We need an electric multirotor cargo drone that lifts 100 kg. Our pilot customers supply mountain huts and farms that a truck can't reach. We're a small start-up and want the first units flying with them this season, then about 50 a year. Cargo comes in standard 600 x 400 mm crates up to 300 mm high, slid in from one end. Reckon with half the cargo's weight pushing sideways. Power is two of the packs we already buy: 18 cells, 66.6 V, 3.9 kWh and 19 kg each, with a 738 x 206 mm foot. Crews swap them in the field. I want 8 minutes in the air at full load with a fifth of the charge left.

It has to work from a clear circle of 4.5 m. Between sites it travels in a van, so with whatever you make removable taken off, the body must pass a rear opening 1.5 m wide and 1.4 m high. Four people lift it, so keep it under 90 kg without packs and cargo. If one motor quits at full load it must still come down under control. Landings will be firm: allow 1 m/s of sink, fully loaded. It will see rain and dust.

Someone standing clear of the rotors must be able to cut all the motors, even if the autopilot has hung. Aim for €20,000 a unit in parts, making and assembly, without packs. How it's made, and by whom, is up to you.

---

## What 100 kg of cargo becomes in the air

Cargo is 100 kg and the packs 38 kg. My first budget for the rest was 62 kg; the layout below comes to about 77 kg with cables, so I size for 215 kg at take-off.

- Hover: 215 / 8 = 26.9 kgf a rotor.
- One rotor lost: with lift, tilt and yaw all balanced, the four busiest of the other seven carry 0.177 x 215 = 38 kgf each.
- Peak thrust 45 kgf, or 441 N. With a factor of 1.5, an arm must take 660 N at its end.
- Floor: 1,000 N down, 500 N sideways.

## How many rotors fit the circle

| Layout | Size | One rotor lost | Verdict |
|---|---|---|---|
| Six, one level | 1.5 m propellers fill 4.5 m | 215 / 4 = 54 kgf each | needs much stronger drives |
| Eight, all standing | 4.14 m with 30 mm between tips | up to 38 kgf each | arms 108 mm longer |
| Eight, alternately standing and hanging | 3.92 m | up to 38 kgf each | chosen |

On a 2,800 mm motor circle, neighbours stand 1,072 mm apart, less than the 1,124 mm propeller. Alternating them puts the rotor planes 383 mm apart, so the discs may overlap. The price is four rotors only about 680 mm above the ground. Whoever presses the arming button in the tail stands among them, and with the button alone the drives would go live at that moment. So both contactors stay open until they are released by radio from outside the rotors.

## Eight direct drives

A 184 mm outrunner turns each propeller without gears. I estimate 12.6 N m at 2,800 rpm in hover, against 14 N m rated. Peak thrust takes about 21 N m of the available 26. With a rotor out, torque rises to 12.6 x 38 / 26.9 = 18 N m, over the rating, so that is for landing only.

Two 6003 bearings, 54 mm between centres, hold the shaft in both directions, as the hanging motors need. The propeller hub is screwed through the bell, so drive torque bypasses the journal.

Blades fold for the van. At 3,700 rpm a 165 g blade, its centre of mass about 250 mm out, pulls 0.165 x 0.25 x 387² = 6.2 kN. Each pivot is held above and below. Even if the 7075 top strap took it all, its two 8 x 3.04 mm legs would see 127 MPa, a quarter of yield; fatigue at the pivot holes is still to be calculated.

## Arms that pull out

Hinged arms would put a joint with play where bending is greatest, and eight pods would crowd the body. Instead each arm slides out of a pinched socket. One plug, one cross bolt and two pinch screws free it, once the canopy is off.

The arm is a 75 x 1.5 mm carbon tube. At the socket's mouth, 660 N x 970 mm = 640 N m, over a section modulus of 6,240 mm³, gives 103 MPa. An aluminium tube of this size would add about 3.7 kg over eight arms.

The sockets sit between two 7075 plates, 84 mm apart. Carbon plates would be lighter; the price aim decides for laser-cut sheet.

## Cargo in the middle, packs outside

Packs on top of the hub would displace the avionics and raise 38 kg above the cargo. They go in open-topped racks on both sides, where a crew lifts them out over the outer wall. Each rack leaves 741 x 208.7 mm for the foot.

The floor hangs on four 8 mm steel rods. Alone, they would fail sideways: 125 N each over 373 mm gives 23 N m at the ends, about 880 MPa in the thread's core. So the two floor beams run on to the rack hangers and are bolted there. Sleeves keep the bolts from crushing the tubes.

Crates enter from nose or tail, over the strap that ties the gear's legs. The floor's top lies 437 mm above the ground, 14 mm higher than the strap; 55 mm lower, it would leave the strap about 40 mm in the way, and crates would have to be lifted over it. Lowering the strap instead would tie the legs nearer the skids and make landings harder, for which the floor frame has nothing to spare. Between the floor and the gear's clamps 318 mm stay open. A crate resting on the strap's thin, slanting sheet would still bend it, so the crew holds the outer end up until the crate's middle is over the floor. The strap needs a stiffer section before release.

## Landing without buffers

The skid loops are 40 x 2.5 mm 6061 tube. Welding softens 6061, so gear and floor frame are solution-treated and aged to T6 after welding. I estimate that they take 1.1 m/s at full load, with the floor frame then close to yield beside its welds.

## Power, signals and the stop

Hover draws 500 A. Each pack's plus lead runs through a contactor and a 400 A fuse, and two copper rings in the hub join the packs. From there each arm has a 125 A fuse, a plug and two 16 mm² leads inside the tube, carrying 62 A in hover. The controller sits between arm and motor, which keeps the three phase leads short. Each arm has its own throttle line, so a fault in one line cannot silence the others.

Both contactors' enable loops run through an arming button in the tail and a radio stop receiver. Either opens them without the flight controller.

To close, each contactor also needs a release contact in the receiver, which the crew closes by radio until both packs are connected. From then on the contactor's own auxiliary contact bridges it. A contactor that has dropped out, because both packs were pulled, the button was out or a stop was sent, therefore stays open until the next release. The stop contacts are closed at rest, so neither a lost link nor a restart of the receiver opens a contactor in flight. Without a link no stop arrives either, so a lost-link alarm for the crew has to be added. Pulling one pack leaves the other connected, and through the bus that one holds both contactors closed: the empty socket stays live, and a fresh pack would meet the bus without precharge. So the crew sends a stop before anyone walks in. Until a pilot contact in each battery socket opens that pack's contactor, a forgotten stop stays a hazard; that contact isn't in the model yet.

## Shapes that suit 50 aircraft a year

| Pieces | Material | Process and what it asks |
|---|---|---|
| Hub plates, load floor | 7075 | laser; flat outlines |
| Root sockets, saddles | 6061 | extruded, bored, milled; one constant section |
| Controller housings | 6061 | milled from two sides |
| Bells, motor bases, stator carriers | 6061 | turned, then milled |
| Shafts | 42CrMo4 | turned, journal ground |
| Gear, hangers | 6061 | bent tube; large radii |
| Floor frame | 6061 | sawn square tube, welded |
| Racks | 5052 trays, 6061 sides | laser, bent, welded |
| Canopy | ASA | vacuum-formed; 4° draft |
| Hub side panels | PA12 | powder-printed; no tool for five variants |
| Lamp caps | PC | moulded; 1° draft |
| Bus rings | copper | laser, tinned, powder-coated |

At 400 a year, extrusions save milling most of a block away around a 75 mm bore. The two dies, the canopy tool and the lamp mould are ordered first, because the first units wait for them.

Bought: motor parts, speed controllers, blades, bearings, carbon tubes, contactors, fuses, connectors and avionics.

## Assembly and field service

1. Weld, heat-treat and coat gear and floor frame; weld and coat the racks.
2. Build the hub upwards from the lower plate: sockets, contactors, rings, fuses, side panels, then the top plate with its avionics.
3. Fit rods, hangers, gear, floor and racks from below and from the sides.
4. Build each pod complete. Plug in its phase leads while the housing is open, then pass the supply leads through the arm.
5. Slide in the arms, bolt, pinch and plug them. Check motor order before fitting propellers.
6. Fit canopy, mast and propellers.

A damaged arm is exchanged complete with its pod.

## Check against the brief

- **100 kg cargo:** hover uses 90% of rated torque, by estimate; speed and power in thin mountain air aren't worked out yet; to be tested.
- **Crates:** met in size; they slide in 14 mm above the strap. A 400 mm crate passes the 502 mm between folded lashing rings, and 300 mm passes the 318 mm opening.
- **Sideways load:** the beams tie the floor to the hangers, whose bending and clamp grip remain to be calculated; to be tested.
- **Packs:** met; 3.0 mm play in length, 2.7 mm in width. Both must be aboard, for balance.
- **8 minutes:** 7.8 kWh x 0.8 / 33.3 kW = 11 minutes; to be tested.
- **4.5 m circle:** met at rest, 3.92 m; the 0.29 m left all round must hold its drift in wind, to be tested.
- **Van opening:** met, 1.34 of 1.5 m across the racks and 1.20 of 1.4 m to the antenna's top, arms off. Removing eight arms is slow: 32 fastenings and plugs, plus the canopy.
- **Under 90 kg:** about 77 kg by estimate, 15 kg over my own budget; to be weighed.
- **Motor failure:** 38 of 45 kgf, above rated torque; how long the windings bear 18 N m must be set against the descent; to be tested.
- **1 m/s landing:** little margin and no buffers; the floor frame's weld stresses have to be worked out first, and thicker beams or buffers added if they exceed yield; to be tested.
- **Rain and dust:** sealed bearings, potted controllers, varnished windings and drain holes; the upper plate's arm windows, open to rain in the canopy's notches, still need covers; to be tested.
- **Remote stop:** provided, independent of the flight controller; to be tested, also for auxiliary contacts that open under vibration, since each would drop its pack and put 500 A on the other's 400 A fuse, which must last until landing.
- **50 a year:** the processes suit it; tooling sets the date of the first units. Whether that is this season depends on the toolmakers' dates, still to be asked for.
- **€20,000:** not costed; quotes are needed before release. Sheet hub plates, extrusions, the formed canopy and printed panels serve it.

design.py (build123d, millimetres) builds the pieces and their assembly, and ends with product, the parts list, where each made piece names the folder of its shop programs. Its other words: bodies: what moves as one, the first standing still; joins: how the copies of a body hold; joints: a tree, each at 0 in the pose drawn; cables: drawn only; order: each copy with the way it comes from, and how far; show: about six seconds of the product at work; carries: the load of its use; yearly: how many are made in a year; spec: the ratings, loads, sizes and flows of such a product; drives: what moves each axis; tools: tool points with their payload; balances: it walks, flies, swims or balances. Part 1 of 3:

FILE: design.py
"""Heavy-lift cargo octocopter for 100 kg: four motors stand on their arms and four hang under them. The nose points to +x."""
import math
from functools import cache

from build123d import *


# Layout. Hub pieces have their origin on the hub axis, level with the arms.
MOTOR_CIRCLE, ARM_HEIGHT = 2800, 870
MOTOR_R = MOTOR_CIRCLE / 2
ARM_ANGLES = [22.5 + 45 * k for k in range(8)]
UPRIGHT = [k % 2 == 1 for k in range(8)]
BLADE_ANGLE = {True: 84, False: 90}  # a propeller against its arm, on standing and on hanging motors
PITCH = {3: 0.5, 4: 0.7, 5: 0.8, 6: 1, 8: 1.25}
CLEAR = {3: 3.4, 4: 4.5, 5: 5.5, 6: 6.6, 8: 9}
LEAD_IN, EDGE_BREAK, CUTTER_CORNER = 0.5, 0.3, 7

# Arms and root sockets
ARM_D, ARM_WALL, ARM_PLAY = 75, 1.5, 0.2
CLAMP_BORE = ARM_D + ARM_PLAY
RAW_BORE, STOP_T = CLAMP_BORE - 2, 3  # a land of the extruded bore is left as the tube's stop
SOCKET_START, SOCKET_LENGTH, SOCKET_D, SOCKET_H = 282, 148, 79, 84
ARM_START = SOCKET_START + STOP_T
SOCKET_STATIONS, CROSS_X, CROSS_HOLE = (13, SOCKET_LENGTH - 13), 18, 6.2
DOWEL_D, DOWEL_L, DOWEL_DEPTH, SOCKET_DOWELS = 4, 6, 3.3, [(7, 0), (SOCKET_STATIONS[1], 0)]
DOWEL_HOLE, DOWEL_SLOT = 4.1, 5  # in the socket
RAIL_Y, RAIL_W, RAIL_LENGTH, RAIL_RELIEF, RIB_W = 27, 11, 24, 34, 10
SLIT, SOCKET_LUG, SOCKET_LUG_REACH, SOCKET_LUG_START = 2, 7, 52, 62
SOCKET_PINCH = [(x, 46.5) for x in (73, 113)]
SOCKET_SCREWS = [(x, y) for x in SOCKET_STATIONS for y in (RAIL_Y, -RAIL_Y)]

# Hub
HUB_FLATS, PLATE_FLATS, PLATE_T, LOWER_T = 790, 782, 2.66, 3.04
APOTHEM = HUB_FLATS / 2
INNER_Z = SOCKET_H / 2
DECK_Z, KEEL_Z = INNER_Z + PLATE_T, -INNER_Z - LOWER_T
BELLY_D, BELLY_T, BELLY_PCD, FLAP_SCREW = 520, 1, 480, (330, 92)
OUTER_WINDOWS, OUTER_WINDOW_END = {0: 265, 90: 215, 180: 265, 270: 215}, 345  # of the lower plate, and where each begins
KEY_HOLE = 12  # passes a screw and its driver through a hub plate
EAR_R, EAR_W = 438, 112
ARM_WINDOW, ARM_WINDOW_R = (90, 60), SOCKET_START + SOCKET_LENGTH / 2
PANEL_W, PANEL_IN, PANEL_T, PANEL_FACET = 202, 392.5, 2.5, 3
PANEL_POST_X, PANEL_POST_Y, CORNER_POST_Y, PANEL_POST_D, PEG_D = 384, 89, 70, 10, 4
NOSE_DROP, ARCH_W, ARCH_TOP, ARCH_R = 60, 156, 21, 28
RECESS_W, RECESS_H, RECESS_X = 60, 62, 386
INLET_SIZE, INLET_BODY, INLET_POLE, INLET_SCREW = (130, 40), (100, 30, 32), 21, 58
SPACER_D, SPACER_THREAD, INNER_SPACER_R = 13, 18, 116

# Canopy: the corners of its facets on the left side
CANOPY_WALL, CANOPY_DRAFT, CANOPY_ROUND, CANOPY_SEAM = 1.45, 4, 9, 0.3
LEAN = math.tan(math.radians(CANOPY_DRAFT))
ROOF_FRONT, ROOF_REAR, SHOULDER = (170, 132, 172), (-152, 120, 132), (105, 185, 150)
CREASE_TAIL, GABLE, NOSE_CORNER, STEP_FOOT = (-345, 200, 86), (285, 268, 84), (APOTHEM, 163, 83), (-195, 60, 104)
SIDE_EAVE, SIDE_CREASE, TAIL_EAVE = (0, APOTHEM, 62), (0, 262, 87), (-APOTHEM, 0, 82)
VEE_TIP, VEE_EDGE, VEE_FOOT, VEE_DEPTH = (135, 0, 168), (-152, 95, 132), (-152, 75, 127), 5
NOTCH_W, NOTCH_ENDS = 84, [232, 240, 240, 228]
MAST_X, MAST_D, MAST_WALL, MAST_LENGTH, MAST_SCREW_Y, MAST_CABLE_X, MAST_CABLE_HOLE = 322, 14, 1, 215, 16, -15, 7
FOOT_D, FOOT_T, FOOT_NECK, FOOT_H, FOOT_SOCKET = 42, 3, 20, 24, 18
CANOPY_POSTS = {"Side post": (20, [(0, 364), (0, -364)]), "Tail post": (50, [(-215, 0)]), "Mast post": (40, [(MAST_X, MAST_SCREW_Y), (MAST_X, -MAST_SCREW_Y)])}
POCKET_Z = DECK_Z + CANOPY_POSTS["Mast post"][0] + CANOPY_WALL

# Power and avionics
BUS_D, BUS_W, BUS_T, INSULATOR_H, LEAD_Y = 204, 24, 1.9, 25, 14
BUS_R = (BUS_D - BUS_W) / 2
BUS_Z = {-1: -INNER_Z + INSULATOR_H, 1: -INNER_Z + 2 * INSULATOR_H + BUS_T}
BUS_TERMINALS, TERMINAL_X, CLINCH_HOLE = ARM_ANGLES + [90, 270], math.sqrt(BUS_R**2 - LEAD_Y**2), 8.7
ARM_LEAD, PACK_LEAD, SIGNAL_D, SIGNAL_AT = 8.5, 13, 4, (-8, 13)
SEAL_D, SEAL_T, SEAL_X, SEAL_SLIT, CLIP_R, CLIP_H = ARM_D - 2 * ARM_WALL + 1, 4, 25, 0.8, 135, 12
ARM_FUSE, MAIN_FUSE, FUSE_TAB = (30, 12, 16, 6), (62, 22, 34, 10), 1  # MIDI and ANL: pitch, width, body length and height
FUSE_Z = BUS_Z[1] + BUS_T
FUSE_POST_H, FUSE_POST_X = FUSE_Z + INNER_Z, TERMINAL_X + ARM_FUSE[0]
CONTACTOR_D, CONTACTOR_POLE, CONTACTOR_SCREW = 58, 13.5, 34
CONTACTOR_X = TERMINAL_X + MAIN_FUSE[0] + CONTACTOR_POLE
RECEPTACLE_X, RECEPTACLE_SIZE, RECEPTACLE_SCREWS, ARM_PLUG_SIZE, ARM_PLUG_IN = 200, (26, 42, 24), (6, 20), (30, 36, 18), 10
ARM_PLUG_X, ARM_PLUG_POLE, ARM_PLUG_GRIP = RECEPTACLE_X + RECEPTACLE_SIZE[0] - ARM_PLUG_IN, 12, 0.1
CAMERA_SIZE, CAMERA_X, CAMERA_SCREW_Y = (40, 152, 52), 375, 30
BOARD_FLATS, BOARD_T, BOARD_LIFT, BOARD_HOLES = 160, 1.6, 10, [(x, y) for x in (40, -40) for y in (28, -28)]
PLUG_R, BOARD_PLUGS = 56, {"left supply": 120, "right supply": 240, "receiver": 0, "radio": 190, "stop": 168, "left throttle": 90, "right throttle": 270}  # upright sockets
DAMPER_H, TRAY_SIZE, TRAY_T = 20, (96, 72), 1.52
MODULE_R, RADIO_R, STOP_R, GROMMET_R, GROMMET_HOLE = 145, 162, 358, 175, 12

# Landing gear, racks and load floor, from the ground
GEAR_D, GEAR_BEND, SKID_BEND = 40, 80, 170
SKID_WALL, HANGER_WALL = 2.5, 1.5
CROSS_Z = 780
GEAR_TOP, SKID_END = (350, 287, CROSS_Z), (705, 535, GEAR_D / 2)
STRAP_Z, STRAP_W, STRAP_T = 394, 62, 2.28
VENT_D, VENT_Y = 3, 60  # lets the air out of a tube that is welded shut
HANGER_X, HANGER_Y, HANGER_END = 230, 430, 208
BRACKET_W, BRACKET_T, BRACKET_PITCH, BRACKET_GAP, CAP_H, CAP_EAR, CAP_COUNTERBORE = 66, 14, 52, 1, 25, 12, 11
BRACKET_THREAD = 16
BRACKET_H = ARM_HEIGHT + KEEL_Z - CROSS_Z
BRACKETS = [(sx * x, sy * y) for x, y in ((GEAR_TOP[0], 200), (HANGER_X, 235)) for sx in (1, -1) for sy in (1, -1)]
RACK_L, RACK_W, RACK_H, RACK_Z = 744, 218, 255, 150  # for an 18-cell pack with a foot of 738 x 206
RACK_T, RACK_TRAY_T, RACK_BEND = 2.28, 1.52, 2
DOUBLER_T, DOUBLER_W, DOUBLER_FOOT, COUNTERSINK_D = 4.76, 260, 10, 13.5
STRAP_SLOT, STRAP_SLOT_AT = (28, 4), (80, RACK_H - 14)  # for the two 25 mm straps over a pack
RACK_SILL, RACK_RAIL, RACK_POST, BAY_W, GATE_W, BRACE_W = 20, 18, 20, 240, 120, 24
BAY_H = RACK_H - RACK_SILL - RACK_RAIL
RACK_BOLTS = (RACK_SILL + BAY_H / 2, RACK_H - 10)
FLOOR_FLATS, FLOOR_T, FLOOR_Z = 770, 1.52, 435  # higher than the gear's straps, over which the crates slide in
BEAM_W, BEAM_WALL, BEAM_CORNER, CROSS_BEAM_Y = 25, 1.5, 2, 100
BEAM_LENGTH, BEAM_Z = 2 * (HANGER_Y + 16), FLOOR_Z - BEAM_W / 2  # the beams run on to the hangers, which take the cargo's side load off the rods
EDGE_BEAM_LENGTH, EDGE_BEAM_MITRE, LASHING_T = 148, 60, 2
HANGER_HOLE, BEAM_HOLE, SLEEVE_FLANGE_T = 10, 12, 2  # for sleeves that keep the bolts from crushing the tubes
ROD_D, ROD_X, ROD_Y, ROD_IN, ROD_OUT, ROD_THREADS = 8, HANGER_X - (GEAR_D + BEAM_W) / 2, 300, 16, 14, (28, 54)
RODS = [(sx * ROD_X, sy * ROD_Y) for sx in (1, -1) for sy in (1, -1)]
CROSS_BEAM_LENGTH = 2 * ROD_X - BEAM_W
ROD_FOOT = FLOOR_Z - BEAM_W - ROD_OUT
ROD_LENGTH = round(ARM_HEIGHT + KEEL_Z + ROD_IN - ROD_FOOT)

# Pod. Its pieces have their origin where motor axis and arm axis cross: x outward, z toward the propeller.
# The controller is potted, the windings and the lamp board are varnished. A standing pod drains by the base's inlets and the saddle's slit, a hanging one by weep holes in bell and housing.
SADDLE_IN, SADDLE_OUT, SADDLE_D, NECK_W, FLANGE_T = -88, 90, 80, 41, 3
TUBE_END, FIN_T, FIN_Z, NOTCH_X, NOTCH_L, NOTCH_Z = 52, 8, -60, 75, 18, -35.5
SCALLOP_L, SCALLOP_T, SCALLOP_DEPTH = 26, 1.5, 8
ARM_LENGTH = MOTOR_R + TUBE_END - ARM_START
SADDLE_PINCH = [(x, -52) for x in (-74, -18, 38)]
SIDE_SLOT, SIDE_SLOT_X, KEY_X, SIGHT_X, LAMP_SCREW_X, PIN_HOLE = (32, 11), 38, -12.5, 12.5, 67, 3.2
LOOM_WINDOW, LOOM_X = (30, 38), 68
CASE_IN, CASE_W, CASE_Z, CASE_TOP, CASE_R, CASE_CHAMFER = -164, 116, 44, 86, 5, 2
CASE_WALL, CASE_ROOF, CASE_CORNER, PAD_W, PAD_T, LOBE_D = 2, 1.6, 8.5, 88, 4, 10
GUARD_D, GUARD_H, GUARD_DEPTH = 35, 10.5, 9.3  # shuts the turning shaft screw off from leads and water
CASE_SCREWS = [(x, y) for x in (70, -70) for y in (51, -51)]
LID_T, LID_SCREWS = 1.21, [(-126, 52), (-126, -52)]
ESC_SIZE, ESC_X, ESC_EAR_Z, ESC_SCREWS = (100, 70, 24), -104, 72, [(-104, 46), (-104, -46)]
PHASE_X, PHASE_HOLE, PHASE_LEAD, PHASE_R = 72, 24, 6.3, 4.5
ESC_SUPPLY_Y, ESC_PHASE_Y, ESC_SIGNAL_Y, ESC_POWER_Z, ESC_SIGNAL_Z, ESC_NECK = 26, 10, 17, 70, 64, 8  # its outlets
WEEP_D, BELL_WEEP_PCD = 3, 80
WEEP_Z = CASE_TOP - CASE_CHAMFER - WEEP_D / 2 - 0.1

# Motor
MOTOR_D, BASE_T, BASE_TOP, BASE_CHAMFER = 200, 1.6, 99, 8
INLETS, INLET_SLOT, INLET_R = 36, (7, 11, 2.5), 94
MOTOR_PCD, PILOT_D, PILOT_DEPTH, BEARING_PLAY, FIT = 56, 42, 2.2, 0.2, 0.05
BEARING_BORE, BEARING_D, BEARING_W, ABUTMENT_D, COLLAR_D = 17, 35, 10, 31, 22  # 6003-2RS
BEARING_Z = (CASE_TOP - PILOT_DEPTH + BEARING_PLAY, 138)
CARRIER_FOOT_D, CARRIER_FOOT_T, CARRIER_TUBE_D, CARRIER_TOP = 69, 9, 40, 150
SPOKES, SPOKE_W, RIM_T, SPOKE_R = 6, 3.5, 2, 5
STATOR_D, STATOR_BORE, STATOR_Z, STACK = 184, 146, 124, 12
MAGNET_D, MAGNET_H, AIR_GAP = 197, 14, 0.7
MAGNET_Z = STATOR_Z + (STACK - MAGNET_H) / 2
BELL_Z, BELL_EDGE, BELL_TOP, BELL_FLAT_D, BELL_ROOF, BELL_SEAT_T = 100, 163, 168, 64, 1.6, 3
OUTLETS, OUTLET_Z, OUTLET_H, OUTLET_CUTTER, OUTLET_DEPTH = 12, 150, 6, 32, 5
SHAFT_FLANGE_D, SHAFT_FLANGE_T, SPIGOT_D, SPIGOT_H, SHAFT_HOLLOW = 49, 5.5, 16, 7, (12, 64)
HOUSING_D = BEARING_D + 0.02  # H7, the outer rings set under preload with retaining compound
JOURNAL_D, SHAFT_THREAD, SHAFT_CENTRE, END_WASHER_T = BEARING_BORE + 0.01, 15, 8, 3  # m5

# Propeller
PROP_R, PIVOT_X, HUB_PCD, HUB_D, HUB_T, HUB_W, HUB_BOSS_D, HUB_BOSS_H = 562, 50, 38, 62, 6, 24, 20, 15
FOLD = {True: [-141, 157], False: [-133, 157]}  # of a blade, from the hub to the other blade
ROOT_W, ROOT_T, PIVOT_D, FRICTION_T, TIE_T, TIE_W, TIE_WINDOW = 30, 12, 12, 2.5, 3.04, 28, (64, 12)
PIVOT_Z = BELL_TOP + HUB_BOSS_H
SPRING_D, SPRING_BORE, SPRING_T, SPRING_FITTED = 25, 12.2, 0.7, 1.15  # DIN 2093 C 25, 1.6 high when free: 515 N on the friction washers, 1.9 N m to fold a blade
SHIM_D, SHIM_T = 18, 1  # DIN 988, under the spring's edge
SHIM_Z = PIVOT_Z + ROOT_T + 2 * FRICTION_T
PIVOT_STACK = SHIM_Z + SHIM_T + SPRING_FITTED - PIVOT_Z
BLADE_Z = PIVOT_Z + FRICTION_T + ROOT_T / 2
PROP_PITCH = 18 * 25.4  # the twist of a 44 x 18 inch lifting propeller
BLADE_ROWS = [(18, 14, 28, 11, 0), (40, 16, 40, 11, 14)]  # span, leading edge, chord, thickness, pitch
BLADE_ROWS += [(*row, math.degrees(math.atan(PROP_PITCH / math.tau / (PIVOT_X + row[0])))) for row in ((145, 20, 108, 10), (260, 20, 88, 8), (380, 20, 67, 6), (PROP_R - PIVOT_X, 20, 44, 3.5))]

# Lamp, along its own z from the saddle's end
LAMP_D, LAMP_BODY_D, LAMP_BORE, LAMP_WALL, LAMP_BARREL, LAMP_FACE, LAMP_FACE_D = 83, 77.5, 70.6, 2.5, 22, 33, 64
LENS_D, LENS_H, LAMP_TAB, LAMP_TAB_R = 34, 5, (34, 14), 57
LAMP_SPIGOT, TONGUE_W, TONGUE_L = 5, 18, 29
LED_BOARD_D, LED_BOARD_Z, LED_SCREW_X = 60, 22, 22

UP = (Align.CENTER, Align.CENTER, Align.MIN)
DOWN = (Align.CENTER, Align.CENTER, Align.MAX)


def polar(r, angle, w=0):
    """The point r along a ray at that angle, and w to its left."""
    p = Vector(r, w).rotate(Axis.Z, angle)
    return (p.X, p.Y)


def square_on(circle):
    return [polar(circle / 2, 45 + 90 * k) for k in range(4)]


def blind_thread(d, depth):
    """A tapped hole down from each location, with the tap drill's run-out."""
    Cylinder(d / 2, depth, align=DOWN, mode=Mode.SUBTRACT)
    Cylinder((d - PITCH[d]) / 2, depth + 2 * PITCH[d], align=DOWN, mode=Mode.SUBTRACT)


def section(points):
    """The half section, of (radius, z), of a round piece."""
    with BuildSketch(Plane.XZ) as half:
        with BuildLine():
            Polyline(*points, close=True)
        make_face()
    return half.sketch


def octagon(flats, turn=22.5):
    RegularPolygon(flats / 2, 8, major_radius=False, rotation=turn)


# ---------------------------------------------------------------- hub

def sector_window(angle, near, far, margin):
    """A window between two arms, from near to far, that keeps a margin from their axes."""
    half = lambda r: r * math.tan(math.radians(22.5)) - margin / math.cos(math.radians(22.5))
    with BuildSketch() as window:
        Polygon(*[polar(r, angle, s * half(r)) for r, s in ((near, -1), (far, -1), (far, 1), (near, 1))], align=None)
        fillet(window.vertices(), 12)
    return window.sketch


def hub_plate_sketch(windows, holes):
    with BuildSketch() as plate:
        octagon(PLATE_FLATS)
        with PolarLocations(EAR_R - 40, 8, ARM_ANGLES[0]):
            RectangleRounded(80, EAR_W, 4)
        with PolarLocations(ARM_WINDOW_R, 8, ARM_ANGLES[0]):
            RectangleRounded(*ARM_WINDOW, 24, mode=Mode.SUBTRACT)
        for window in windows:
            add(sector_window(*window), mode=Mode.SUBTRACT)
        for d, places in holes:
            with Locations(places):
                Circle(d / 2, mode=Mode.SUBTRACT)
    return plate.sketch


ROOT_SCREWS = [polar(SOCKET_START + x, a, y) for a in ARM_ANGLES for x, y in SOCKET_SCREWS]
CROSS_BOLTS = [polar(SOCKET_START + CROSS_X, a) for a in ARM_ANGLES]
DOWELS = [polar(SOCKET_START + x, a) for a in ARM_ANGLES for x, _ in SOCKET_DOWELS]
PANEL_SCREWS = [polar(PANEL_POST_X, 45 * k, s * (CORNER_POST_Y if k % 2 else PANEL_POST_Y)) for k in range(8) for s in (1, -1)]
BRACKET_SCREWS = [(x + s * BRACKET_PITCH / 2, y) for x, y in BRACKETS for s in (1, -1)]
CONTACTOR_SCREWS = [polar(CONTACTOR_X + s * CONTACTOR_SCREW, a, LEAD_Y) for a in (90, 270) for s in (1, -1)]
UNIT_SCREWS = CONTACTOR_SCREWS + [polar(RECEPTACLE_X + x, a) for a in ARM_ANGLES for x in RECEPTACLE_SCREWS]
FUSE_POSTS = [polar(FUSE_POST_X, a, LEAD_Y) for a in ARM_ANGLES]
RING_HOLES = {pole: [polar(TERMINAL_X, a, pole * LEAD_Y) for a in BUS_TERMINALS] for pole in (-1, 1)}
CAMERA_SCREWS = [(CAMERA_X, s * CAMERA_SCREW_Y) for s in (1, -1)]
INSULATORS = square_on(2 * BUS_R)
INNER_SPACERS = square_on(2 * INNER_SPACER_R)  # they keep the upper plate, which the thrust compresses, from buckling
POST_SCREWS = [p for _, places in CANOPY_POSTS.values() for p in places]
GROMMETS = [polar(GROMMET_R, a) for a in ARM_ANGLES]
BELLY_SCREWS = [polar(BELLY_PCD / 2, a) for a in ARM_ANGLES] + [polar(FLAP_SCREW[0], a, s * FLAP_SCREW[1]) for a in OUTER_WINDOWS for s in (1, -1)]


def make_lower_plate():
    windows = [(45 * k, 135, 240, 18) for k in range(8) if k % 4 != 2] + [(a, near, OUTER_WINDOW_END, 48) for a, near in OUTER_WINDOWS.items()]
    holes = [(CLEAR[6], ROOT_SCREWS + CROSS_BOLTS + BRACKET_SCREWS + FUSE_POSTS), (CLEAR[4], PANEL_SCREWS + UNIT_SCREWS + CAMERA_SCREWS), (CLEAR[8], RODS + INNER_SPACERS),
             (CLEAR[5], INSULATORS), (3, BELLY_SCREWS), (DOWEL_D, DOWELS), (KEY_HOLE, RING_HOLES[-1]), (140, [(0, 0)])]
    with BuildPart() as plate:
        extrude(hub_plate_sketch(windows, holes), LOWER_T)
    return plate.part


def make_upper_plate():
    windows = [(45 * k, 230, 330 if k else 305, 48) for k in range(8)] + [(45 + 90 * k, 130, 205, 20) for k in range(4)]
    keyways = [polar(SOCKET_START + x, a, y) for a in ARM_ANGLES for x, y in SOCKET_PINCH]  # the pinch screws go in here
    holes = [(CLEAR[6], ROOT_SCREWS + CROSS_BOLTS), (CLEAR[4], PANEL_SCREWS + POST_SCREWS), (CLEAR[8], RODS + INNER_SPACERS), (CLEAR[3], BOARD_HOLES),
             (9.5, keyways), (KEY_HOLE, RING_HOLES[1] + FUSE_POSTS), (GROMMET_HOLE, GROMMETS), (56, [(0, 0)])]
    with BuildPart() as plate:
        extrude(hub_plate_sketch(windows, holes), PLATE_T)
    return plate.part


def make_belly_cover():
    # shuts the lower plate's windows between the arms, and keeps spray, hooks and fingers from the bus rings
    flaps = [sector_window(a, 200, OUTER_WINDOW_END + 10, 35) for a in OUTER_WINDOWS]
    with BuildPart() as cover:
        with BuildSketch():
            Circle(BELLY_D / 2)
            add(flaps)
            for d, places in ((4, BELLY_SCREWS), (9, UNIT_SCREWS), (11, INSULATORS), (12, FUSE_POSTS), (16, INNER_SPACERS)):
                with Locations(places):
                    Circle(d / 2, mode=Mode.SUBTRACT)
        extrude(amount=BELLY_T)
    return cover.part


def socket_profile(facing=0):
    """The extrusion, with stock for facing its rails."""
    with BuildSketch(Plane.YZ) as profile:
        Circle(SOCKET_D / 2)
        with Locations((RAIL_Y, 0), (-RAIL_Y, 0)):
            Rectangle(RAIL_W, SOCKET_H + 2 * facing)
        Rectangle(RIB_W, SOCKET_H + 2 * facing)
        with Locations((SOCKET_LUG_REACH / 2, 0)):
            RectangleRounded(SOCKET_LUG_REACH, 2 * SOCKET_LUG + SLIT, 1)
        Circle(RAW_BORE / 2, mode=Mode.SUBTRACT)
    return profile.sketch


def clamp_bore(depth):
    """The tube's seat, down from each location, with its lead-in."""
    Cylinder(CLAMP_BORE / 2, depth, align=DOWN, mode=Mode.SUBTRACT)
    Cone(CLAMP_BORE / 2, CLAMP_BORE / 2 + LEAD_IN, LEAD_IN, align=DOWN, mode=Mode.SUBTRACT)


def rail_reliefs():
    with BuildSketch(Plane.XZ) as reliefs:
        with Locations([(SOCKET_LENGTH / 2, s * (RAIL_RELIEF + 10)) for s in (1, -1)]):
            RectangleRounded(SOCKET_LENGTH - 2 * RAIL_LENGTH, 20, CUTTER_CORNER)
    return reliefs.sketch


def lug_relief():
    """The lug stays only round the pinch screws."""
    with BuildSketch(Plane.XZ.offset(-SOCKET_D / 2)) as relief:
        with Locations((SOCKET_LUG_START, 0)):
            RectangleRounded(SOCKET_LUG_START + 10, 24, CUTTER_CORNER, align=(Align.MAX, Align.CENTER))
    return relief.sketch


def dowel_slot():
    """The outer dowel only sets the arm's angle, and is free along it."""
    with BuildSketch(Plane.XY.offset(-INNER_Z)) as slot:
        with Locations(SOCKET_DOWELS[1]):
            SlotOverall(DOWEL_SLOT, DOWEL_HOLE)
    return slot.sketch


def make_root_socket():
    with BuildPart() as socket:
        extrude(socket_profile(), SOCKET_LENGTH)
        with Locations(Plane.YZ.offset(SOCKET_LENGTH)):
            clamp_bore(SOCKET_LENGTH - STOP_T)
        Box(SOCKET_LENGTH, SOCKET_LUG_REACH, SLIT, align=(Align.MIN, Align.MIN, Align.CENTER), mode=Mode.SUBTRACT)
        for y in (RAIL_Y, -RAIL_Y):
            extrude(rail_reliefs().moved(Pos(0, y, 0)), RAIL_W / 2, both=True, mode=Mode.SUBTRACT)
        extrude(lug_relief(), -SOCKET_LUG_REACH, mode=Mode.SUBTRACT)
        with Locations(SOCKET_SCREWS):
            Hole(3)
        with Locations((CROSS_X, 0)):
            Hole(CROSS_HOLE / 2)
        with Locations((*SOCKET_DOWELS[0], -INNER_Z)):
            Cylinder(DOWEL_HOLE / 2, DOWEL_DEPTH, align=UP, mode=Mode.SUBTRACT)
        extrude(dowel_slot(), DOWEL_DEPTH, mode=Mode.SUBTRACT)
        with Locations(SOCKET_PINCH):
            Cylinder(CLEAR[5] / 2, 10, align=UP, mode=Mode.SUBTRACT)
            Cylinder(5 / 2, 10, align=DOWN, mode=Mode.SUBTRACT)
    return socket.part


def make_arm():
    # stock carbon tube, which comes cut and drilled
    with BuildPart() as arm:
        with BuildSketch(Plane.YZ):
            Circle(ARM_D / 2)
            Circle(ARM_D / 2 - ARM_WALL, mode=Mode.SUBTRACT)
        extrude(amount=ARM_LENGTH)
        with Locations((CROSS_X - STOP_T, 0, 0)):
            Cylinder(CROSS_HOLE / 2, 2 * ARM_D, mode=Mode.SUBTRACT)
        with Locations((MOTOR_R + KEY_X - ARM_START, 0, 0)):
            Cylinder(PIN_HOLE / 2, 2 * ARM_D, rotation=(90, 0, 0), mode=Mode.SUBTRACT)
    return arm.part


SEAL_HOLES = [(ARM_LEAD, (pole * LEAD_Y, 0)) for pole in (-1, 1)] + [(SIGNAL_D, SIGNAL_AT)]
SEAL_SLITS = [(at, polar(SEAL_D / 2 + 1, math.degrees(math.atan2(at[1], at[0])))) for _, at in SEAL_HOLES]


def make_loom_seal():
    # a bung beyond the cross bolt: it keeps spray in the arm out of the hub, and carries the three cables, which are laid in through slits that the tube squeezes shut
    with BuildPart() as seal:
        with BuildSketch():
            Circle(SEAL_D / 2)
            for d, at in SEAL_HOLES:
                with Locations(at):
                    Circle(d / 2, mode=Mode.SUBTRACT)
            for start, end in SEAL_SLITS:
                SlotCenterPoint((Vector(start) + Vector(end)) / 2, end, SEAL_SLIT, mode=Mode.SUBTRACT)
        extrude(amount=SEAL_T)
    return seal.part


def make_hub_spacer():
    with BuildPart() as spacer:
        with BuildSketch():
            RegularPolygon(SPACER_D / 2, 6, major_radius=False)
        extrude(amount=INNER_Z, both=True)
        with Locations(Plane.XY.offset(INNER_Z), Plane.YX.offset(INNER_Z)):
            blind_thread(ROD_D, SPACER_THREAD)
    return spacer.part


def panel_blank(thickness, drop=-KEEL_Z, post_y=PANEL_POST_Y):
    """A wall between two arms, with two posts that are screwed to the lower plate and pegged in the upper one."""
    posts = [(PANEL_POST_X, post_y), (PANEL_POST_X, -post_y)]
    with BuildPart() as panel:
        with Locations((PANEL_IN, 0, DECK_Z)):
            Box(thickness, PANEL_W, DECK_Z + drop, align=(Align.MIN, Align.CENTER, Align.MAX))
        with Locations(posts):
            Cylinder(PANEL_POST_D / 2, SOCKET_H)
            Box(PANEL_IN - PANEL_POST_X, 3, SOCKET_H, align=(Align.MIN, Align.CENTER, Align.CENTER))
            Cylinder(PEG_D / 2, INNER_Z + 1, align=UP)
            with Locations((0, 0, INNER_Z + 1)):
                Cone(PEG_D / 2, PEG_D / 4, PLATE_T - 1, align=UP)
        with Locations([(x, y, -INNER_Z) for x, y in posts]):
            Cylinder(3.4 / 2, 14, align=UP, mode=Mode.SUBTRACT)
    return panel.part


def make_nose_panel():
    with BuildPart() as panel:
        add(panel_blank(PANEL_T, NOSE_DROP))
        with BuildSketch(Plane.YZ.offset(PANEL_IN)):
            with Locations((0, ARCH_TOP - 100)):
                RectangleRounded(ARCH_W, 200, ARCH_R)
        extrude(amount=PANEL_T, mode=Mode.SUBTRACT)
    return panel.part


def make_tail_panel():
    with BuildPart() as panel:
        add(panel_blank(PANEL_T))
        with Locations(Plane.YZ.offset(APOTHEM)):
            Hole(10.4 / 2)  # arming button
    return panel.part


@cache
def make_corner_panel():
    face, half = APOTHEM + PANEL_FACET, PANEL_W / 2
    with BuildPart() as panel:
        add(panel_blank(PANEL_T + PANEL_FACET, post_y=CORNER_POST_Y))
        for s in (1, -1):  # a facet at each upper corner
            split(bisect_by=facet((face, 0, DECK_Z), (face, s * half, -5), (APOTHEM - 0.5, s * half, DECK_Z)), keep=Keep.BOTTOM)
        with BuildSketch(Plane.YZ.offset(face + 0.2)):  # the scallop in the lower edge
            with Locations((0, KEEL_Z - 110)):
                Circle(134)
        with BuildSketch(Plane.YZ.offset(APOTHEM - 0.5)):
            with Locations((0, KEEL_Z - 110)):
                Circle(112)
        loft(mode=Mode.SUBTRACT)
    return panel.part


def make_antenna_panel():
    with BuildPart() as panel:
        add(make_corner_panel())
        with BuildSketch(Plane.YZ.offset(RECESS_X - PANEL_T)):
            with Locations((0, 8)):
                RectangleRounded(RECESS_W + 2 * PANEL_T, RECESS_H + 2 * PANEL_T, 14)
        extrude(amount=PANEL_IN - RECESS_X + PANEL_T)
        with BuildSketch(Plane.YZ.offset(RECESS_X)):
            with Locations((0, 8)):
                RectangleRounded(RECESS_W, RECESS_H, 12)
        extrude(amount=20, mode=Mode.SUBTRACT)
        with Locations(Plane.YZ.offset(RECESS_X)):
            Hole(6.4 / 2)
    return panel.part


def make_socket_panel():
    with BuildPart() as panel:
        add(panel_blank(PANEL_T))
        with Locations([(PANEL_IN, 0, s * INLET_SIZE[1] / 2) for s in (1, -1)]):  # two ribs carry the plug's pull to the posts
            Box(PANEL_IN - PANEL_POST_X, 2 * PANEL_POST_Y, PANEL_T, align=(Align.MAX, Align.CENTER, Align.CENTER))
        with Locations(Plane.YZ.offset(APOTHEM)):
            Box(INLET_BODY[0] + 0.6, INLET_BODY[1] + 0.6, 20, mode=Mode.SUBTRACT)
            with Locations((INLET_SCREW, 0), (-INLET_SCREW, 0)):
                Cylinder(4, 10, align=DOWN)
                Hole(2.3 / 2)
    return panel.part


def make_bus_ring():
    # the plus ring; turned over, it is the minus ring. It is insulated with epoxy powder but for its terminals
    with BuildPart() as ring:
        with BuildSketch():
            Circle(BUS_D / 2)
            Circle(BUS_D / 2 - BUS_W, mode=Mode.SUBTRACT)
            with Locations(RING_HOLES[1]):
                Circle(CLINCH_HOLE / 2, mode=Mode.SUBTRACT)
            with Locations(INSULATORS):
                Circle(CLEAR[5] / 2, mode=Mode.SUBTRACT)
        extrude(amount=BUS_T)
    return ring.part


def make_hub_board():
    # joins the two 12 V supplies, fuses each accessory, and gives each arm its own throttle line
    with BuildPart() as board:
        with BuildSketch():
            octagon(BOARD_FLATS, 0)
            with Locations(BOARD_HOLES):
                Circle(3.2 / 2, mode=Mode.SUBTRACT)
        extrude(amount=BOARD_T)
    return board.part


def make_controller_tray():
    with BuildPart() as tray:
        with BuildSketch():
            RectangleRounded(*TRAY_SIZE, 8)
            with Locations(BOARD_HOLES):
                Circle(CLEAR[3] / 2, mode=Mode.SUBTRACT)
        extrude(amount=TRAY_T)
    return tray.part


# ---------------------------------------------------------------- canopy and mast

def across(p):
    return (p[0], -p[1], p[2])


def facet(a, b, c):
    """The plane through three corners, facing up."""
    normal = (Vector(b) - Vector(a)).cross(Vector(c) - Vector(a))
    return Plane(origin=a, z_dir=normal if normal.Z > 0 else -normal)


def drafted(at, facing):
    return Plane(origin=(*at, DECK_Z), z_dir=(*polar(1, facing), LEAN))


def blend(a, b, radius=CANOPY_ROUND, steps=3):
    """The narrow facets that round the edge between two others."""
    turn = a.z_dir.get_angle(b.z_dir)
    centre = a.intersect(b).position - (a.z_dir + b.z_dir).normalized() * radius / math.cos(math.radians(turn / 2))
    normals = [a.z_dir.rotate(Axis((0, 0, 0), a.z_dir.cross(b.z_dir)), turn * k / steps) for k in range(1, steps)]
    return [Plane(origin=centre + n * radius, z_dir=n) for n in normals]


def faceted(planes, inset, foot=0, keep=Keep.TOP):
    """What the planes leave of a block on the left side."""
    with BuildPart() as block:
        with Locations((0, 0, foot)):
            Box(1000, 500, 300, align=(Align.CENTER, Align.MIN, Align.MIN))
        for plane in planes:
            split(bisect_by=plane.offset(-inset), keep=keep)
    return block.part


def notch_line(k, grow, plane, lift):
    """The outline of arm k's notch, lifted above the facet that it cuts."""
    def on_wall(r, turn):
        radius = NOTCH_W / 2
        for _ in range(4):
            x, y = polar(r - radius * math.sin(turn), ARM_ANGLES[k], radius * math.cos(turn))
            z = (plane.origin.dot(plane.z_dir) - x * plane.z_dir.X - y * plane.z_dir.Y) / plane.z_dir.Z + lift
            radius = NOTCH_W / 2 + grow + LEAN * (z - DECK_Z)
        return Vector(x, y, z)

    bend = [on_wall(NOTCH_ENDS[k] + NOTCH_W / 2, math.pi * i / 8) for i in range(9)]
    a, b = on_wall(450, 0), on_wall(450, math.pi)
    return Wire([Edge.make_line(a, bend[0]), Edge.make_spline(bend, [bend[0] - a, b - bend[-1]]), Edge.make_line(bend[-1], b), Edge.make_line(b, a)])


def notch_lip(k, plane, inset):
    """The flare that rounds a notch's edge."""
    r = CANOPY_ROUND - inset
    rows = ((-2, -0.73 * r - 3.5), (0.27 * r, -0.27 * r), (0.73 * r + 3.5, 2))
    return Solid.make_loft([notch_line(k, inset + grow, plane.offset(-inset), lift) for grow, lift in rows], ruled=True)


@cache
def canopy_body(inset, foot):
    """The canopy as a solid: its outside, or, set in by the wall, the forming tool."""
    ahead, aside = Vector(1, 0, 0), Vector(0, 1, 0)
    walls = [drafted(polar(APOTHEM, 45 * k), 45 * k) for k in range(5)]
    nose, brow = facet(ROOF_FRONT, across(ROOF_FRONT), NOSE_CORNER), facet(ROOF_FRONT, GABLE, NOSE_CORNER)
    side, tail = facet(SIDE_EAVE, ahead + SIDE_EAVE, SIDE_CREASE), facet(STEP_FOOT, across(STEP_FOOT), TAIL_EAVE)
    roof, band = facet(ROOF_FRONT, across(ROOF_FRONT), ROOF_REAR), facet(ROOF_FRONT, ROOF_REAR, SHOULDER)
    flank, cheek = facet(SHOULDER, CREASE_TAIL, GABLE), facet(ROOF_FRONT, SHOULDER, GABLE)
    step, hip = facet(ROOF_REAR, across(ROOF_REAR), STEP_FOOT), facet(ROOF_REAR, CREASE_TAIL, STEP_FOOT)
    eaves = [p for top, k in ((nose, 0), (brow, 1), (side, 1), (side, 2), (side, 3), (tail, 3), (tail, 4)) for p in blend(top, walls[k])]
    corner = Vector(MAST_X - 30, 26, POCKET_Z)  # of the mast's pocket
    floor, back, jamb = Plane.XY.offset(POCKET_Z), facet(corner, corner + aside, corner + (-1, 0, 2)), facet(corner, corner + (5, 1, 0), corner + (0, 3, 7))
    with BuildPart() as crown:
        add(faceted([*walls, nose, brow, roof, band, flank, cheek, *eaves[:4]], inset, foot, Keep.BOTTOM))
        add(faceted([step, hip], inset), mode=Mode.SUBTRACT)
        add(faceted([roof.offset(-VEE_DEPTH), facet(VEE_TIP, VEE_EDGE, VEE_FOOT)], inset), mode=Mode.SUBTRACT)
        add(faceted([floor, back, jamb, *blend(floor, back, -6), *blend(floor, jamb, -6), *blend(back, jamb, -12)], inset), mode=Mode.SUBTRACT)
        for lips in zip(blend(nose, back), blend(nose, jamb)):
            add(faceted([floor.offset(1), *lips, *blend(*lips, -14, 2)], inset), mode=Mode.SUBTRACT)
        for k, top in ((0, nose), (0, brow), (1, flank), (2, flank), (3, hip)):
            add(notch_lip(k, top, inset), mode=Mode.SUBTRACT)
    with BuildPart() as deck:
        add(faceted([*walls, brow, side, tail, *eaves[2:], Plane((0, 0, 0), z_dir=polar(1, -49))], inset, foot, Keep.BOTTOM))
        for k, top in ((1, side), (2, side), (3, tail)):
            add(notch_lip(k, top, inset), mode=Mode.SUBTRACT)
    with BuildPart() as body:
        add(crown.part)
        add(deck.part)
        for k, end in enumerate(NOTCH_ENDS):
            angle, grow = ARM_ANGLES[k], inset + 150 * LEAN
            with BuildSketch(Plane.XY.offset(DECK_Z + 150)):
                with Locations(Rot(0, 0, angle) * Pos(end + 200, 0)):
                    SlotOverall(400 + 2 * grow, NOTCH_W + 2 * grow)
            extrude(amount=-190, taper=CANOPY_DRAFT, mode=Mode.SUBTRACT)
            corners = [blend(drafted(polar(0, angle, s * NOTCH_W / 2), angle - 90 * s), walls[k + (s > 0)], steps=4) for s in (1, -1)]
            for mouth in zip(*corners):
                add(faceted(mouth, inset), mode=Mode.SUBTRACT)
        mirror(about=Plane.XZ)
        for height, places in (CANOPY_POSTS["Side post"], CANOPY_POSTS["Tail post"]):  # a dimple for each screw
            with Locations([(x, y, DECK_Z + height + CANOPY_WALL - inset) for x, y in places]):
                Cone(6 + inset / 3, 21 + inset / 3, 10, align=UP, mode=Mode.SUBTRACT)
    return body.part


CANOPY_HOLES = [(CLEAR[4], (x, y, DECK_Z + height + CANOPY_WALL)) for height, places in CANOPY_POSTS.values() for x, y in places] + [(MAST_CABLE_HOLE, (MAST_X + MAST_CABLE_X, 0, POCKET_Z))]


def make_canopy():
    outside, inside = canopy_body(0, DECK_Z + CANOPY_SEAM), canopy_body(CANOPY_WALL, DECK_Z - 15)
    with BuildPart() as canopy:
        add(outside)
        add(inside, mode=Mode.SUBTRACT)
        for d, at in CANOPY_HOLES:
            with Locations(at):
                Cylinder(d / 2, 6, mode=Mode.SUBTRACT)
    return canopy.part


FOOT_OUTSIDE = [(FOOT_NECK / 2 - LEAD_IN, FOOT_H), (FOOT_NECK / 2, FOOT_H - LEAD_IN), (FOOT_NECK / 2, FOOT_T), (FOOT_D / 2, FOOT_T), (FOOT_D / 2, 0)]
FOOT_BORE = MAST_D + 0.1
FOOT_INSIDE = [(FOOT_BORE / 2 + LEAD_IN, FOOT_H), (FOOT_BORE / 2, FOOT_H - LEAD_IN), (FOOT_BORE / 2, FOOT_H - FOOT_SOCKET), (0, FOOT_H - FOOT_SOCKET)]
FOOT_HOLES = [(CLEAR[4], (0, MAST_SCREW_Y)), (CLEAR[4], (0, -MAST_SCREW_Y)), (MAST_CABLE_HOLE, (MAST_CABLE_X, 0))]


def make_mast_foot():
    with BuildPart() as foot:
        revolve(section(FOOT_OUTSIDE + [(0, 0)] + FOOT_INSIDE[::-1]), Axis.Z)
        for d, at in FOOT_HOLES:
            with Locations(at):
                Hole(d / 2)
    return foot.part


def make_mast():
    # stock carbon tube
    with BuildPart() as mast:
        Cylinder(MAST_D / 2, MAST_LENGTH, align=UP)
        Hole(MAST_D / 2 - MAST_WALL)
    return mast.part


# ---------------------------------------------------------------- gear, racks and floor

def flip(p, sx=1, sy=1):
    return (sx * p[0], sy * p[1], p[2])


SKID_PATH = [flip(GEAR_TOP, sy=0), GEAR_TOP, SKID_END, flip(SKID_END, -1), flip(GEAR_TOP, -1), flip(GEAR_TOP, -1, 0)], [GEAR_BEND, SKID_BEND, SKID_BEND, GEAR_BEND]
HANGER_PATH = [(0, -HANGER_Y, HANGER_END), (0, -HANGER_Y, CROSS_Z), (0, HANGER_Y, CROSS_Z), (0, HANGER_Y, HANGER_END)], [GEAR_BEND, GEAR_BEND]


def bent_tube(wall, corners, radii):
    corners = [Vector(c) for c in corners]
    with BuildPart() as tube:
        with BuildLine() as path:
            start = corners[0]
            for before, corner, after, radius in zip(corners, corners[1:], corners[2:], radii):
                come, go = (corner - before).normalized(), (after - corner).normalized()
                reach = radius * math.tan(math.radians(come.get_angle(go)) / 2)
                Line(start, corner - come * reach)
                start = corner + go * reach
                TangentArc(corner - come * reach, start, tangent=come)
            Line(start, corners[-1])
        with BuildSketch(Plane(corners[0], z_dir=corners[1] - corners[0])):
            Circle(GEAR_D / 2)
            Circle(GEAR_D / 2 - wall, mode=Mode.SUBTRACT)
        sweep(path=path.wire())
    return tube.part


SKID_VENT = (GEAR_TOP[0], VENT_Y, CROSS_Z - GEAR_D / 2)


def make_skid_loop():
    with BuildPart() as loop:
        add(bent_tube(SKID_WALL, *SKID_PATH))
        with Locations(SKID_VENT):
            Cylinder(VENT_D / 2, 4 * SKID_WALL, mode=Mode.SUBTRACT)
    return loop.part


def make_hanger():
    with BuildPart() as hanger:
        add(bent_tube(HANGER_WALL, *HANGER_PATH))
        with Locations([(0, 0, RACK_Z + z) for z in RACK_BOLTS]):
            Cylinder(HANGER_HOLE / 2, 3 * HANGER_Y, rotation=(90, 0, 0), mode=Mode.SUBTRACT)
        with Locations([(0, s * HANGER_Y, BEAM_Z) for s in (1, -1)]):
            Cylinder(HANGER_HOLE / 2, 2 * GEAR_D, rotation=(0, 90, 0), mode=Mode.SUBTRACT)
    return hanger.part


LEG = Vector(GEAR_TOP) - Vector(SKID_END)
STRAP_ON_LEG = Vector(SKID_END) + LEG * ((STRAP_Z - SKID_END[2]) / LEG.Z)
STRAP_PLANE = Plane((STRAP_ON_LEG.X, 0, STRAP_Z), x_dir=(0, 1, 0), z_dir=(LEG.Z, 0, -LEG.X)).offset(-STRAP_T / 2)


def make_cross_strap():
    splay = LEG.Y / math.hypot(LEG.X, LEG.Z)
    half = lambda v: STRAP_ON_LEG.Y + splay * v - GEAR_D / 2 * math.hypot(1, splay)
    with BuildPart() as strap:
        with BuildSketch():
            Polygon(*[(s * half(v * STRAP_W / 2), v * STRAP_W / 2) for s, v in ((-1, -1), (1, -1), (1, 1), (-1, 1))], align=None)
        extrude(amount=STRAP_T)
    return strap.part


def bracket_outline():
    with BuildSketch(Plane.XZ) as outline:
        with Locations((0, (BRACKET_H + BRACKET_GAP / 2) / 2)):
            RectangleRounded(BRACKET_W, BRACKET_H - BRACKET_GAP / 2, 1)
        Circle(GEAR_D / 2, mode=Mode.SUBTRACT)
    return outline.sketch


def make_tube_bracket():
    with BuildPart() as bracket:
        extrude(bracket_outline(), BRACKET_T / 2, both=True)
        with Locations(Plane.XY.offset(BRACKET_H), Plane.XY.rotated((180, 0, 0)).offset(-BRACKET_GAP / 2)):
            with GridLocations(BRACKET_PITCH, 1, 2, 1):
                blind_thread(6, BRACKET_THREAD)
    return bracket.part


def cap_outline():
    with BuildSketch(Plane.XZ) as outline:
        with Locations((0, -(CAP_H + BRACKET_GAP / 2) / 2)):
            RectangleRounded(BRACKET_W, CAP_H - BRACKET_GAP / 2, 1)
        Circle(GEAR_D / 2, mode=Mode.SUBTRACT)
    return outline.sketch


def make_tube_cap():
    with BuildPart() as cap:
        extrude(cap_outline(), BRACKET_T / 2, both=True)
        with Locations(Plane.YX.offset(CAP_H)):
            with GridLocations(1, BRACKET_PITCH, 1, 2):
                CounterBoreHole(CLEAR[6] / 2, CAP_COUNTERBORE / 2, CAP_H - CAP_EAR)
    return cap.part


def braced_bay(width):
    """The four openings that a cross brace leaves of a bay."""
    slope = math.degrees(math.atan2(BAY_H, width))
    with BuildSketch() as bay:
        Rectangle(width, BAY_H)
        for s in (1, -1):
            Rectangle(2 * width, BRACE_W, rotation=s * slope, mode=Mode.SUBTRACT)
        fillet(bay.vertices(), 2)
    return bay.sketch


def make_rack_side():
    bay = braced_bay(BAY_W)
    with BuildPart() as side:
        with BuildSketch():
            with Locations((0, RACK_H / 2)):
                RectangleRounded(RACK_L, RACK_H, RACK_BEND + RACK_TRAY_T)
            with Locations((HANGER_X, RACK_BOLTS[0]), (-HANGER_X, RACK_BOLTS[0])):
                add(bay, mode=Mode.SUBTRACT)
            with Locations((0, RACK_BOLTS[0])):
                RectangleRounded(GATE_W, BAY_H, 2, mode=Mode.SUBTRACT)
            with Locations([(s * HANGER_X, z) for s in (1, -1) for z in RACK_BOLTS]):
                Circle(9.5)
                Circle(CLEAR[6] / 2, mode=Mode.SUBTRACT)
            with Locations([(s * STRAP_SLOT_AT[0], STRAP_SLOT_AT[1]) for s in (1, -1)]):
                SlotOverall(*STRAP_SLOT, mode=Mode.SUBTRACT)
        extrude(amount=RACK_T)
    return side.part


def doubler_outline():
    slope = math.degrees(math.atan2(BAY_H, BAY_W))
    with BuildSketch() as outline:
        with Locations((0, RACK_BOLTS[0])):
            for s in (1, -1):
                Rectangle(2 * BAY_W, BRACE_W, rotation=s * slope)
        with Locations((0, RACK_H)):
            Rectangle(DOUBLER_W, RACK_RAIL, align=(Align.CENTER, Align.MAX))
            Rectangle(DOUBLER_W, RACK_H - DOUBLER_FOOT, align=(Align.CENTER, Align.MAX), mode=Mode.INTERSECT)
        fillet(outline.vertices(), 2)
        with Locations([(0, z) for z in RACK_BOLTS]):
            Circle(9.5)
            Circle(CLEAR[6] / 2, mode=Mode.SUBTRACT)
    return outline.sketch


def make_rack_doubler():
    # lies on the brace and rail of the inner side: it carries the pack's overhang to the hanger, and sinks the bolts' heads
    with BuildPart() as doubler:
        extrude(doubler_outline(), DOUBLER_T)
        with Locations([(0, z, DOUBLER_T) for z in RACK_BOLTS]):
            CounterSinkHole(CLEAR[6] / 2, COUNTERSINK_D / 2, counter_sink_angle=90)
    return doubler.part


TRAY_W = RACK_W - 2 * RACK_T
END_BAY_W = TRAY_W - 2 * RACK_POST


def make_rack_tray():
    bay = braced_bay(END_BAY_W)
    with BuildPart() as tray:
        with BuildSketch(Plane.XZ):
            with Locations((0, RACK_H)):
                RectangleRounded(RACK_L, 2 * RACK_H, RACK_BEND + RACK_TRAY_T)
                RectangleRounded(RACK_L - 2 * RACK_TRAY_T, 2 * (RACK_H - RACK_TRAY_T), RACK_BEND, mode=Mode.SUBTRACT)
                Rectangle(2 * RACK_L, 2 * RACK_H, align=(Align.CENTER, Align.MIN), mode=Mode.SUBTRACT)
        extrude(amount=TRAY_W / 2, both=True)
        with BuildSketch(Plane.YZ):
            with Locations((0, RACK_BOLTS[0])):
                add(bay)
        extrude(amount=RACK_L, both=True, mode=Mode.SUBTRACT)
    return tray.part


def make_load_floor():
    with BuildPart() as floor:
        with BuildSketch() as outline:
            octagon(FLOOR_FLATS)
            fillet(outline.vertices(), 10)
            with Locations(RODS):
                Circle(CLEAR[8] / 2, mode=Mode.SUBTRACT)
        extrude(amount=FLOOR_T)
    return floor.part


def beam_section():
    with BuildSketch(Plane.XZ) as tube:
        RectangleRounded(BEAM_W, BEAM_W, BEAM_CORNER)
        RectangleRounded(BEAM_W - 2 * BEAM_WALL, BEAM_W - 2 * BEAM_WALL, BEAM_CORNER - BEAM_WALL, mode=Mode.SUBTRACT)
    return tube.sketch


def make_floor_beam():
    with BuildPart() as beam:
        extrude(beam_section(), BEAM_LENGTH / 2, both=True)
        with Locations((0, ROD_Y), (0, -ROD_Y)):
            Hole(BEAM_HOLE / 2)
        with Locations((0, HANGER_Y), (0, -HANGER_Y)):
            Cylinder(HANGER_HOLE / 2, 2 * BEAM_W, rotation=(0, 90, 0), mode=Mode.SUBTRACT)
    return beam.part


def make_cross_beam():
    with BuildPart() as beam:
        extrude(beam_section(), CROSS_BEAM_LENGTH / 2, both=True)
        Cylinder(VENT_D / 2, BEAM_W, align=DOWN, mode=Mode.SUBTRACT)
    return beam.part

def make_edge_beam():
    # carries the floor's edge, over which the cargo slides in
    with BuildPart() as beam:
        extrude(beam_section(), EDGE_BEAM_LENGTH + BEAM_W, dir=(0, 1, 0))
        split(bisect_by=Plane((0, EDGE_BEAM_LENGTH, 0), z_dir=(0, 1, -math.tan(math.radians(EDGE_BEAM_MITRE)))), keep=Keep.BOTTOM)
    return beam.part


CRUSH_SLEEVES = {"hanger sleeve": (HANGER_HOLE - 0.2, CLEAR[6], GEAR_D - 0.2, 15), "beam sleeve": (BEAM_HOLE - 0.2, 8.5, BEAM_W - 0.2, 18),
                 "tie sleeve": (HANGER_HOLE - 0.2, CLEAR[6], BEAM_W - 0.2, 15)}  # outside, bore, length, flange; short, so that the tube is gripped


def crush_sleeve(outside, bore, length, flange):
    """Its flange lies under z = 0."""
    with BuildPart() as part:
        Cylinder(outside / 2, length, align=UP)
        Cylinder(flange / 2, SLEEVE_FLANGE_T, align=DOWN)
        chamfer(part.edges().filter_by(GeomType.CIRCLE).sort_by(Axis.Z)[-1], EDGE_BREAK)
        Hole(bore / 2)
    return part.part


def make_hanger_sleeve():
    return crush_sleeve(*CRUSH_SLEEVES["hanger sleeve"])


def make_beam_sleeve():
    return crush_sleeve(*CRUSH_SLEEVES["beam sleeve"])


def make_tie_sleeve():
    return crush_sleeve(*CRUSH_SLEEVES["tie sleeve"])


def make_floor_rod():
    with BuildPart() as rod:
        Cylinder(ROD_D / 2, ROD_LENGTH, align=UP)
        chamfer(rod.edges().filter_by(GeomType.CIRCLE), LEAD_IN)
    return rod.part


# ---------------------------------------------------------------- pod

def saddle_profile():
    with BuildSketch(Plane.YZ.offset(SADDLE_IN)) as profile:
        Circle(SADDLE_D / 2)
        with Locations((0, CASE_Z)):
            Rectangle(CASE_W, FLANGE_T, align=(Align.CENTER, Align.MAX))
            Rectangle(NECK_W, 15, align=(Align.CENTER, Align.MAX))
        with Locations((0, FIN_Z / 2)):
            RectangleRounded(2 * FIN_T + SLIT, -FIN_Z, 2)
        Circle(RAW_BORE / 2, mode=Mode.SUBTRACT)
    return profile.sketch


def fin_relief():
    """The fin ends with the tube."""
    with BuildSketch(Plane.XZ) as relief:
        with Locations((TUBE_END, -SADDLE_D / 2 - 0.5)):
            RectangleRounded(52, 24, CUTTER_CORNER, align=(Align.MIN, Align.MAX))
    return relief.sketch


def end_notch():
    with BuildSketch(Plane.XZ) as notch:
        with Locations((NOTCH_X, NOTCH_Z)):
            RectangleRounded(NOTCH_L, 20, CUTTER_CORNER, align=(Align.CENTER, Align.MAX))
    return notch.sketch


def flange_scallops():
    """One in the flange's edge beside each slot."""
    with BuildSketch(Plane.XZ) as scallops:
        with Locations([(s * SIDE_SLOT_X, CASE_Z - FLANGE_T + SCALLOP_T) for s in (1, -1)]):
            RectangleRounded(SCALLOP_L, 12, 5.5, align=(Align.CENTER, Align.MAX))
    return scallops.sketch


def loom_window():
    with BuildSketch(Plane.XY.offset(CASE_Z)) as window:
        with Locations((LOOM_X, 0)):
            RectangleRounded(*LOOM_WINDOW, CUTTER_CORNER)
    return window.sketch


def side_slots():
    with BuildSketch() as slots:
        with Locations((SIDE_SLOT_X, 0), (-SIDE_SLOT_X, 0)):
            SlotOverall(*SIDE_SLOT, rotation=90)
    return slots.sketch


def make_saddle():
    with BuildPart() as saddle:
        extrude(saddle_profile(), SADDLE_OUT - SADDLE_IN)
        with Locations(Plane.ZY.offset(-SADDLE_IN)):
            clamp_bore(TUBE_END - SADDLE_IN)
        with Locations(Plane.YZ.offset(SADDLE_OUT)):
            clamp_bore(SADDLE_OUT - TUBE_END - STOP_T)
        Box(2 * SADDLE_OUT, SLIT, -FIN_Z, align=DOWN, mode=Mode.SUBTRACT)
        for notch in (fin_relief(), end_notch()):
            extrude(notch, SADDLE_D / 2, both=True, mode=Mode.SUBTRACT)
        for s in (1, -1):
            extrude(flange_scallops().moved(Pos(0, s * CASE_W / 2, 0)), SCALLOP_DEPTH, both=True, mode=Mode.SUBTRACT)
        extrude(loom_window(), -CASE_Z / 2, mode=Mode.SUBTRACT)
        with Locations([(x, y, CASE_Z) for x, y in CASE_SCREWS]):
            Hole(CLEAR[5] / 2, FLANGE_T)
        with BuildSketch(Plane.XZ):
            add(side_slots())
            with Locations((KEY_X, 0), (SIGHT_X, 0), (LAMP_SCREW_X, 0)):
                Circle(3 / 2)
            with Locations(SADDLE_PINCH):
                Circle(5 / 2)
        extrude(amount=SADDLE_D, both=True, mode=Mode.SUBTRACT)
        with BuildSketch(Plane.XZ):
            with Locations(SADDLE_PINCH):
                Circle(CLEAR[5] / 2)
        extrude(amount=SADDLE_D, mode=Mode.SUBTRACT)
    return saddle.part


def case_outline(inset=0, radius=CASE_R):
    with BuildSketch() as outline:
        with Locations(((CASE_IN + SADDLE_OUT) / 2, 0)):
            RectangleRounded(SADDLE_OUT - CASE_IN - 2 * inset, CASE_W - 2 * inset, radius)
    return outline.sketch


@cache
def case_room(with_ledges):
    """The hollow of the housing, round the lobes that take screws."""
    lobes = CASE_SCREWS + LID_SCREWS + ESC_SCREWS * with_ledges
    with BuildSketch() as room:
        add(case_outline(CASE_WALL, CASE_CORNER))
        with Locations([(x, y + math.copysign(20, y)) for x, y in lobes]):
            SlotCenterToCenter(40, LOBE_D, rotation=90, mode=Mode.SUBTRACT)
        offset(amount=-CASE_CORNER + 0.1)
        offset(amount=CASE_CORNER - 0.1)
    return room.sketch


@cache
def case_bays():
    """The roof is thin on each side of the motor's pad, which runs from wall to wall."""
    room = case_room(True)
    with BuildSketch() as bays:
        add(room)
        Rectangle(PAD_W, CASE_W, mode=Mode.SUBTRACT)
        fillet(bays.vertices().filter_by_position(Axis.X, -PAD_W / 2 - 0.1, PAD_W / 2 + 0.1), CASE_CORNER)
    return bays.sketch


def make_controller_housing():
    pad = CASE_TOP - PAD_T
    outline, lower, upper, bays = case_outline(), case_room(False), case_room(True), case_bays()
    with BuildPart() as housing:
        extrude(outline.moved(Pos(0, 0, CASE_Z)), CASE_TOP - CASE_Z)
        chamfer(housing.edges().group_by(Axis.Z)[-1], CASE_CHAMFER)
        extrude(lower.moved(Pos(0, 0, CASE_Z)), ESC_EAR_Z - CASE_Z, dir=(0, 0, 1), mode=Mode.SUBTRACT)
        extrude(upper.moved(Pos(0, 0, ESC_EAR_Z)), pad - ESC_EAR_Z, dir=(0, 0, 1), mode=Mode.SUBTRACT)
        extrude(bays.moved(Pos(0, 0, pad)), PAD_T - CASE_ROOF, dir=(0, 0, 1), mode=Mode.SUBTRACT)
        with Locations((0, 0, CASE_TOP)):
            Cylinder(GUARD_D / 2, GUARD_H, align=DOWN)
            CounterBoreHole(ABUTMENT_D / 2, PILOT_D / 2, PILOT_DEPTH, GUARD_DEPTH)
            with Locations(square_on(MOTOR_PCD)):
                Hole(CLEAR[6] / 2, PAD_T)
            with Locations((PHASE_X, 0)):
                Hole(PHASE_HOLE / 2, PAD_T)
        for d, depth, z, places in CASE_TAPS:
            with Locations([Pos(x, y, z) * Rot(180, 0, 0) for x, y in places]):
                blind_thread(d, depth)
        with Locations([(x, 0, WEEP_Z) for x in (CASE_IN, SADDLE_OUT)]):
            Cylinder(WEEP_D / 2, 4 * CASE_WALL, rotation=(0, 90, 0), mode=Mode.SUBTRACT)
    return housing.part


CASE_TAPS = [(5, 14, CASE_Z, CASE_SCREWS), (3, 8, CASE_Z, LID_SCREWS), (4, 8.5, ESC_EAR_Z, ESC_SCREWS)]  # thread, depth, face, places


def make_housing_lid():
    outline = case_outline()
    with BuildPart() as lid:
        with BuildSketch():
            add(outline)
            split(bisect_by=Plane.YZ.offset(SADDLE_IN - 0.3), keep=Keep.BOTTOM)
            with Locations(LID_SCREWS):
                Circle(CLEAR[3] / 2, mode=Mode.SUBTRACT)
        extrude(amount=LID_T)
    return lid.part


RIM = MOTOR_D / 2
BASE_FLOOR = CASE_TOP + BASE_T
BASE_OUTSIDE = [(RIM - BASE_CHAMFER, CASE_TOP), (RIM, CASE_TOP + BASE_CHAMFER), (RIM, BASE_TOP)]
BASE_INSIDE = [(RIM - 2, BASE_TOP), (RIM - 2, CASE_TOP + BASE_CHAMFER + 1), (RIM - BASE_CHAMFER - 3 + BASE_T, BASE_FLOOR), (PILOT_D / 2 + LEAD_IN, BASE_FLOOR), (PILOT_D / 2, BASE_FLOOR - LEAD_IN), (PILOT_D / 2, CASE_TOP)]


def make_motor_base():
    with BuildPart() as base:
        revolve(section(BASE_OUTSIDE + BASE_INSIDE), Axis.Z)
        with BuildSketch(Plane.XY.offset(CASE_TOP)):
            with PolarLocations(INLET_R, INLETS):
                RectangleRounded(*INLET_SLOT)
            with Locations(square_on(MOTOR_PCD)):
                Circle(CLEAR[6] / 2)
            with Locations((PHASE_X, 0)):
                Circle(PHASE_HOLE / 2)
        extrude(amount=BASE_TOP - CASE_TOP, mode=Mode.SUBTRACT)
    return base.part
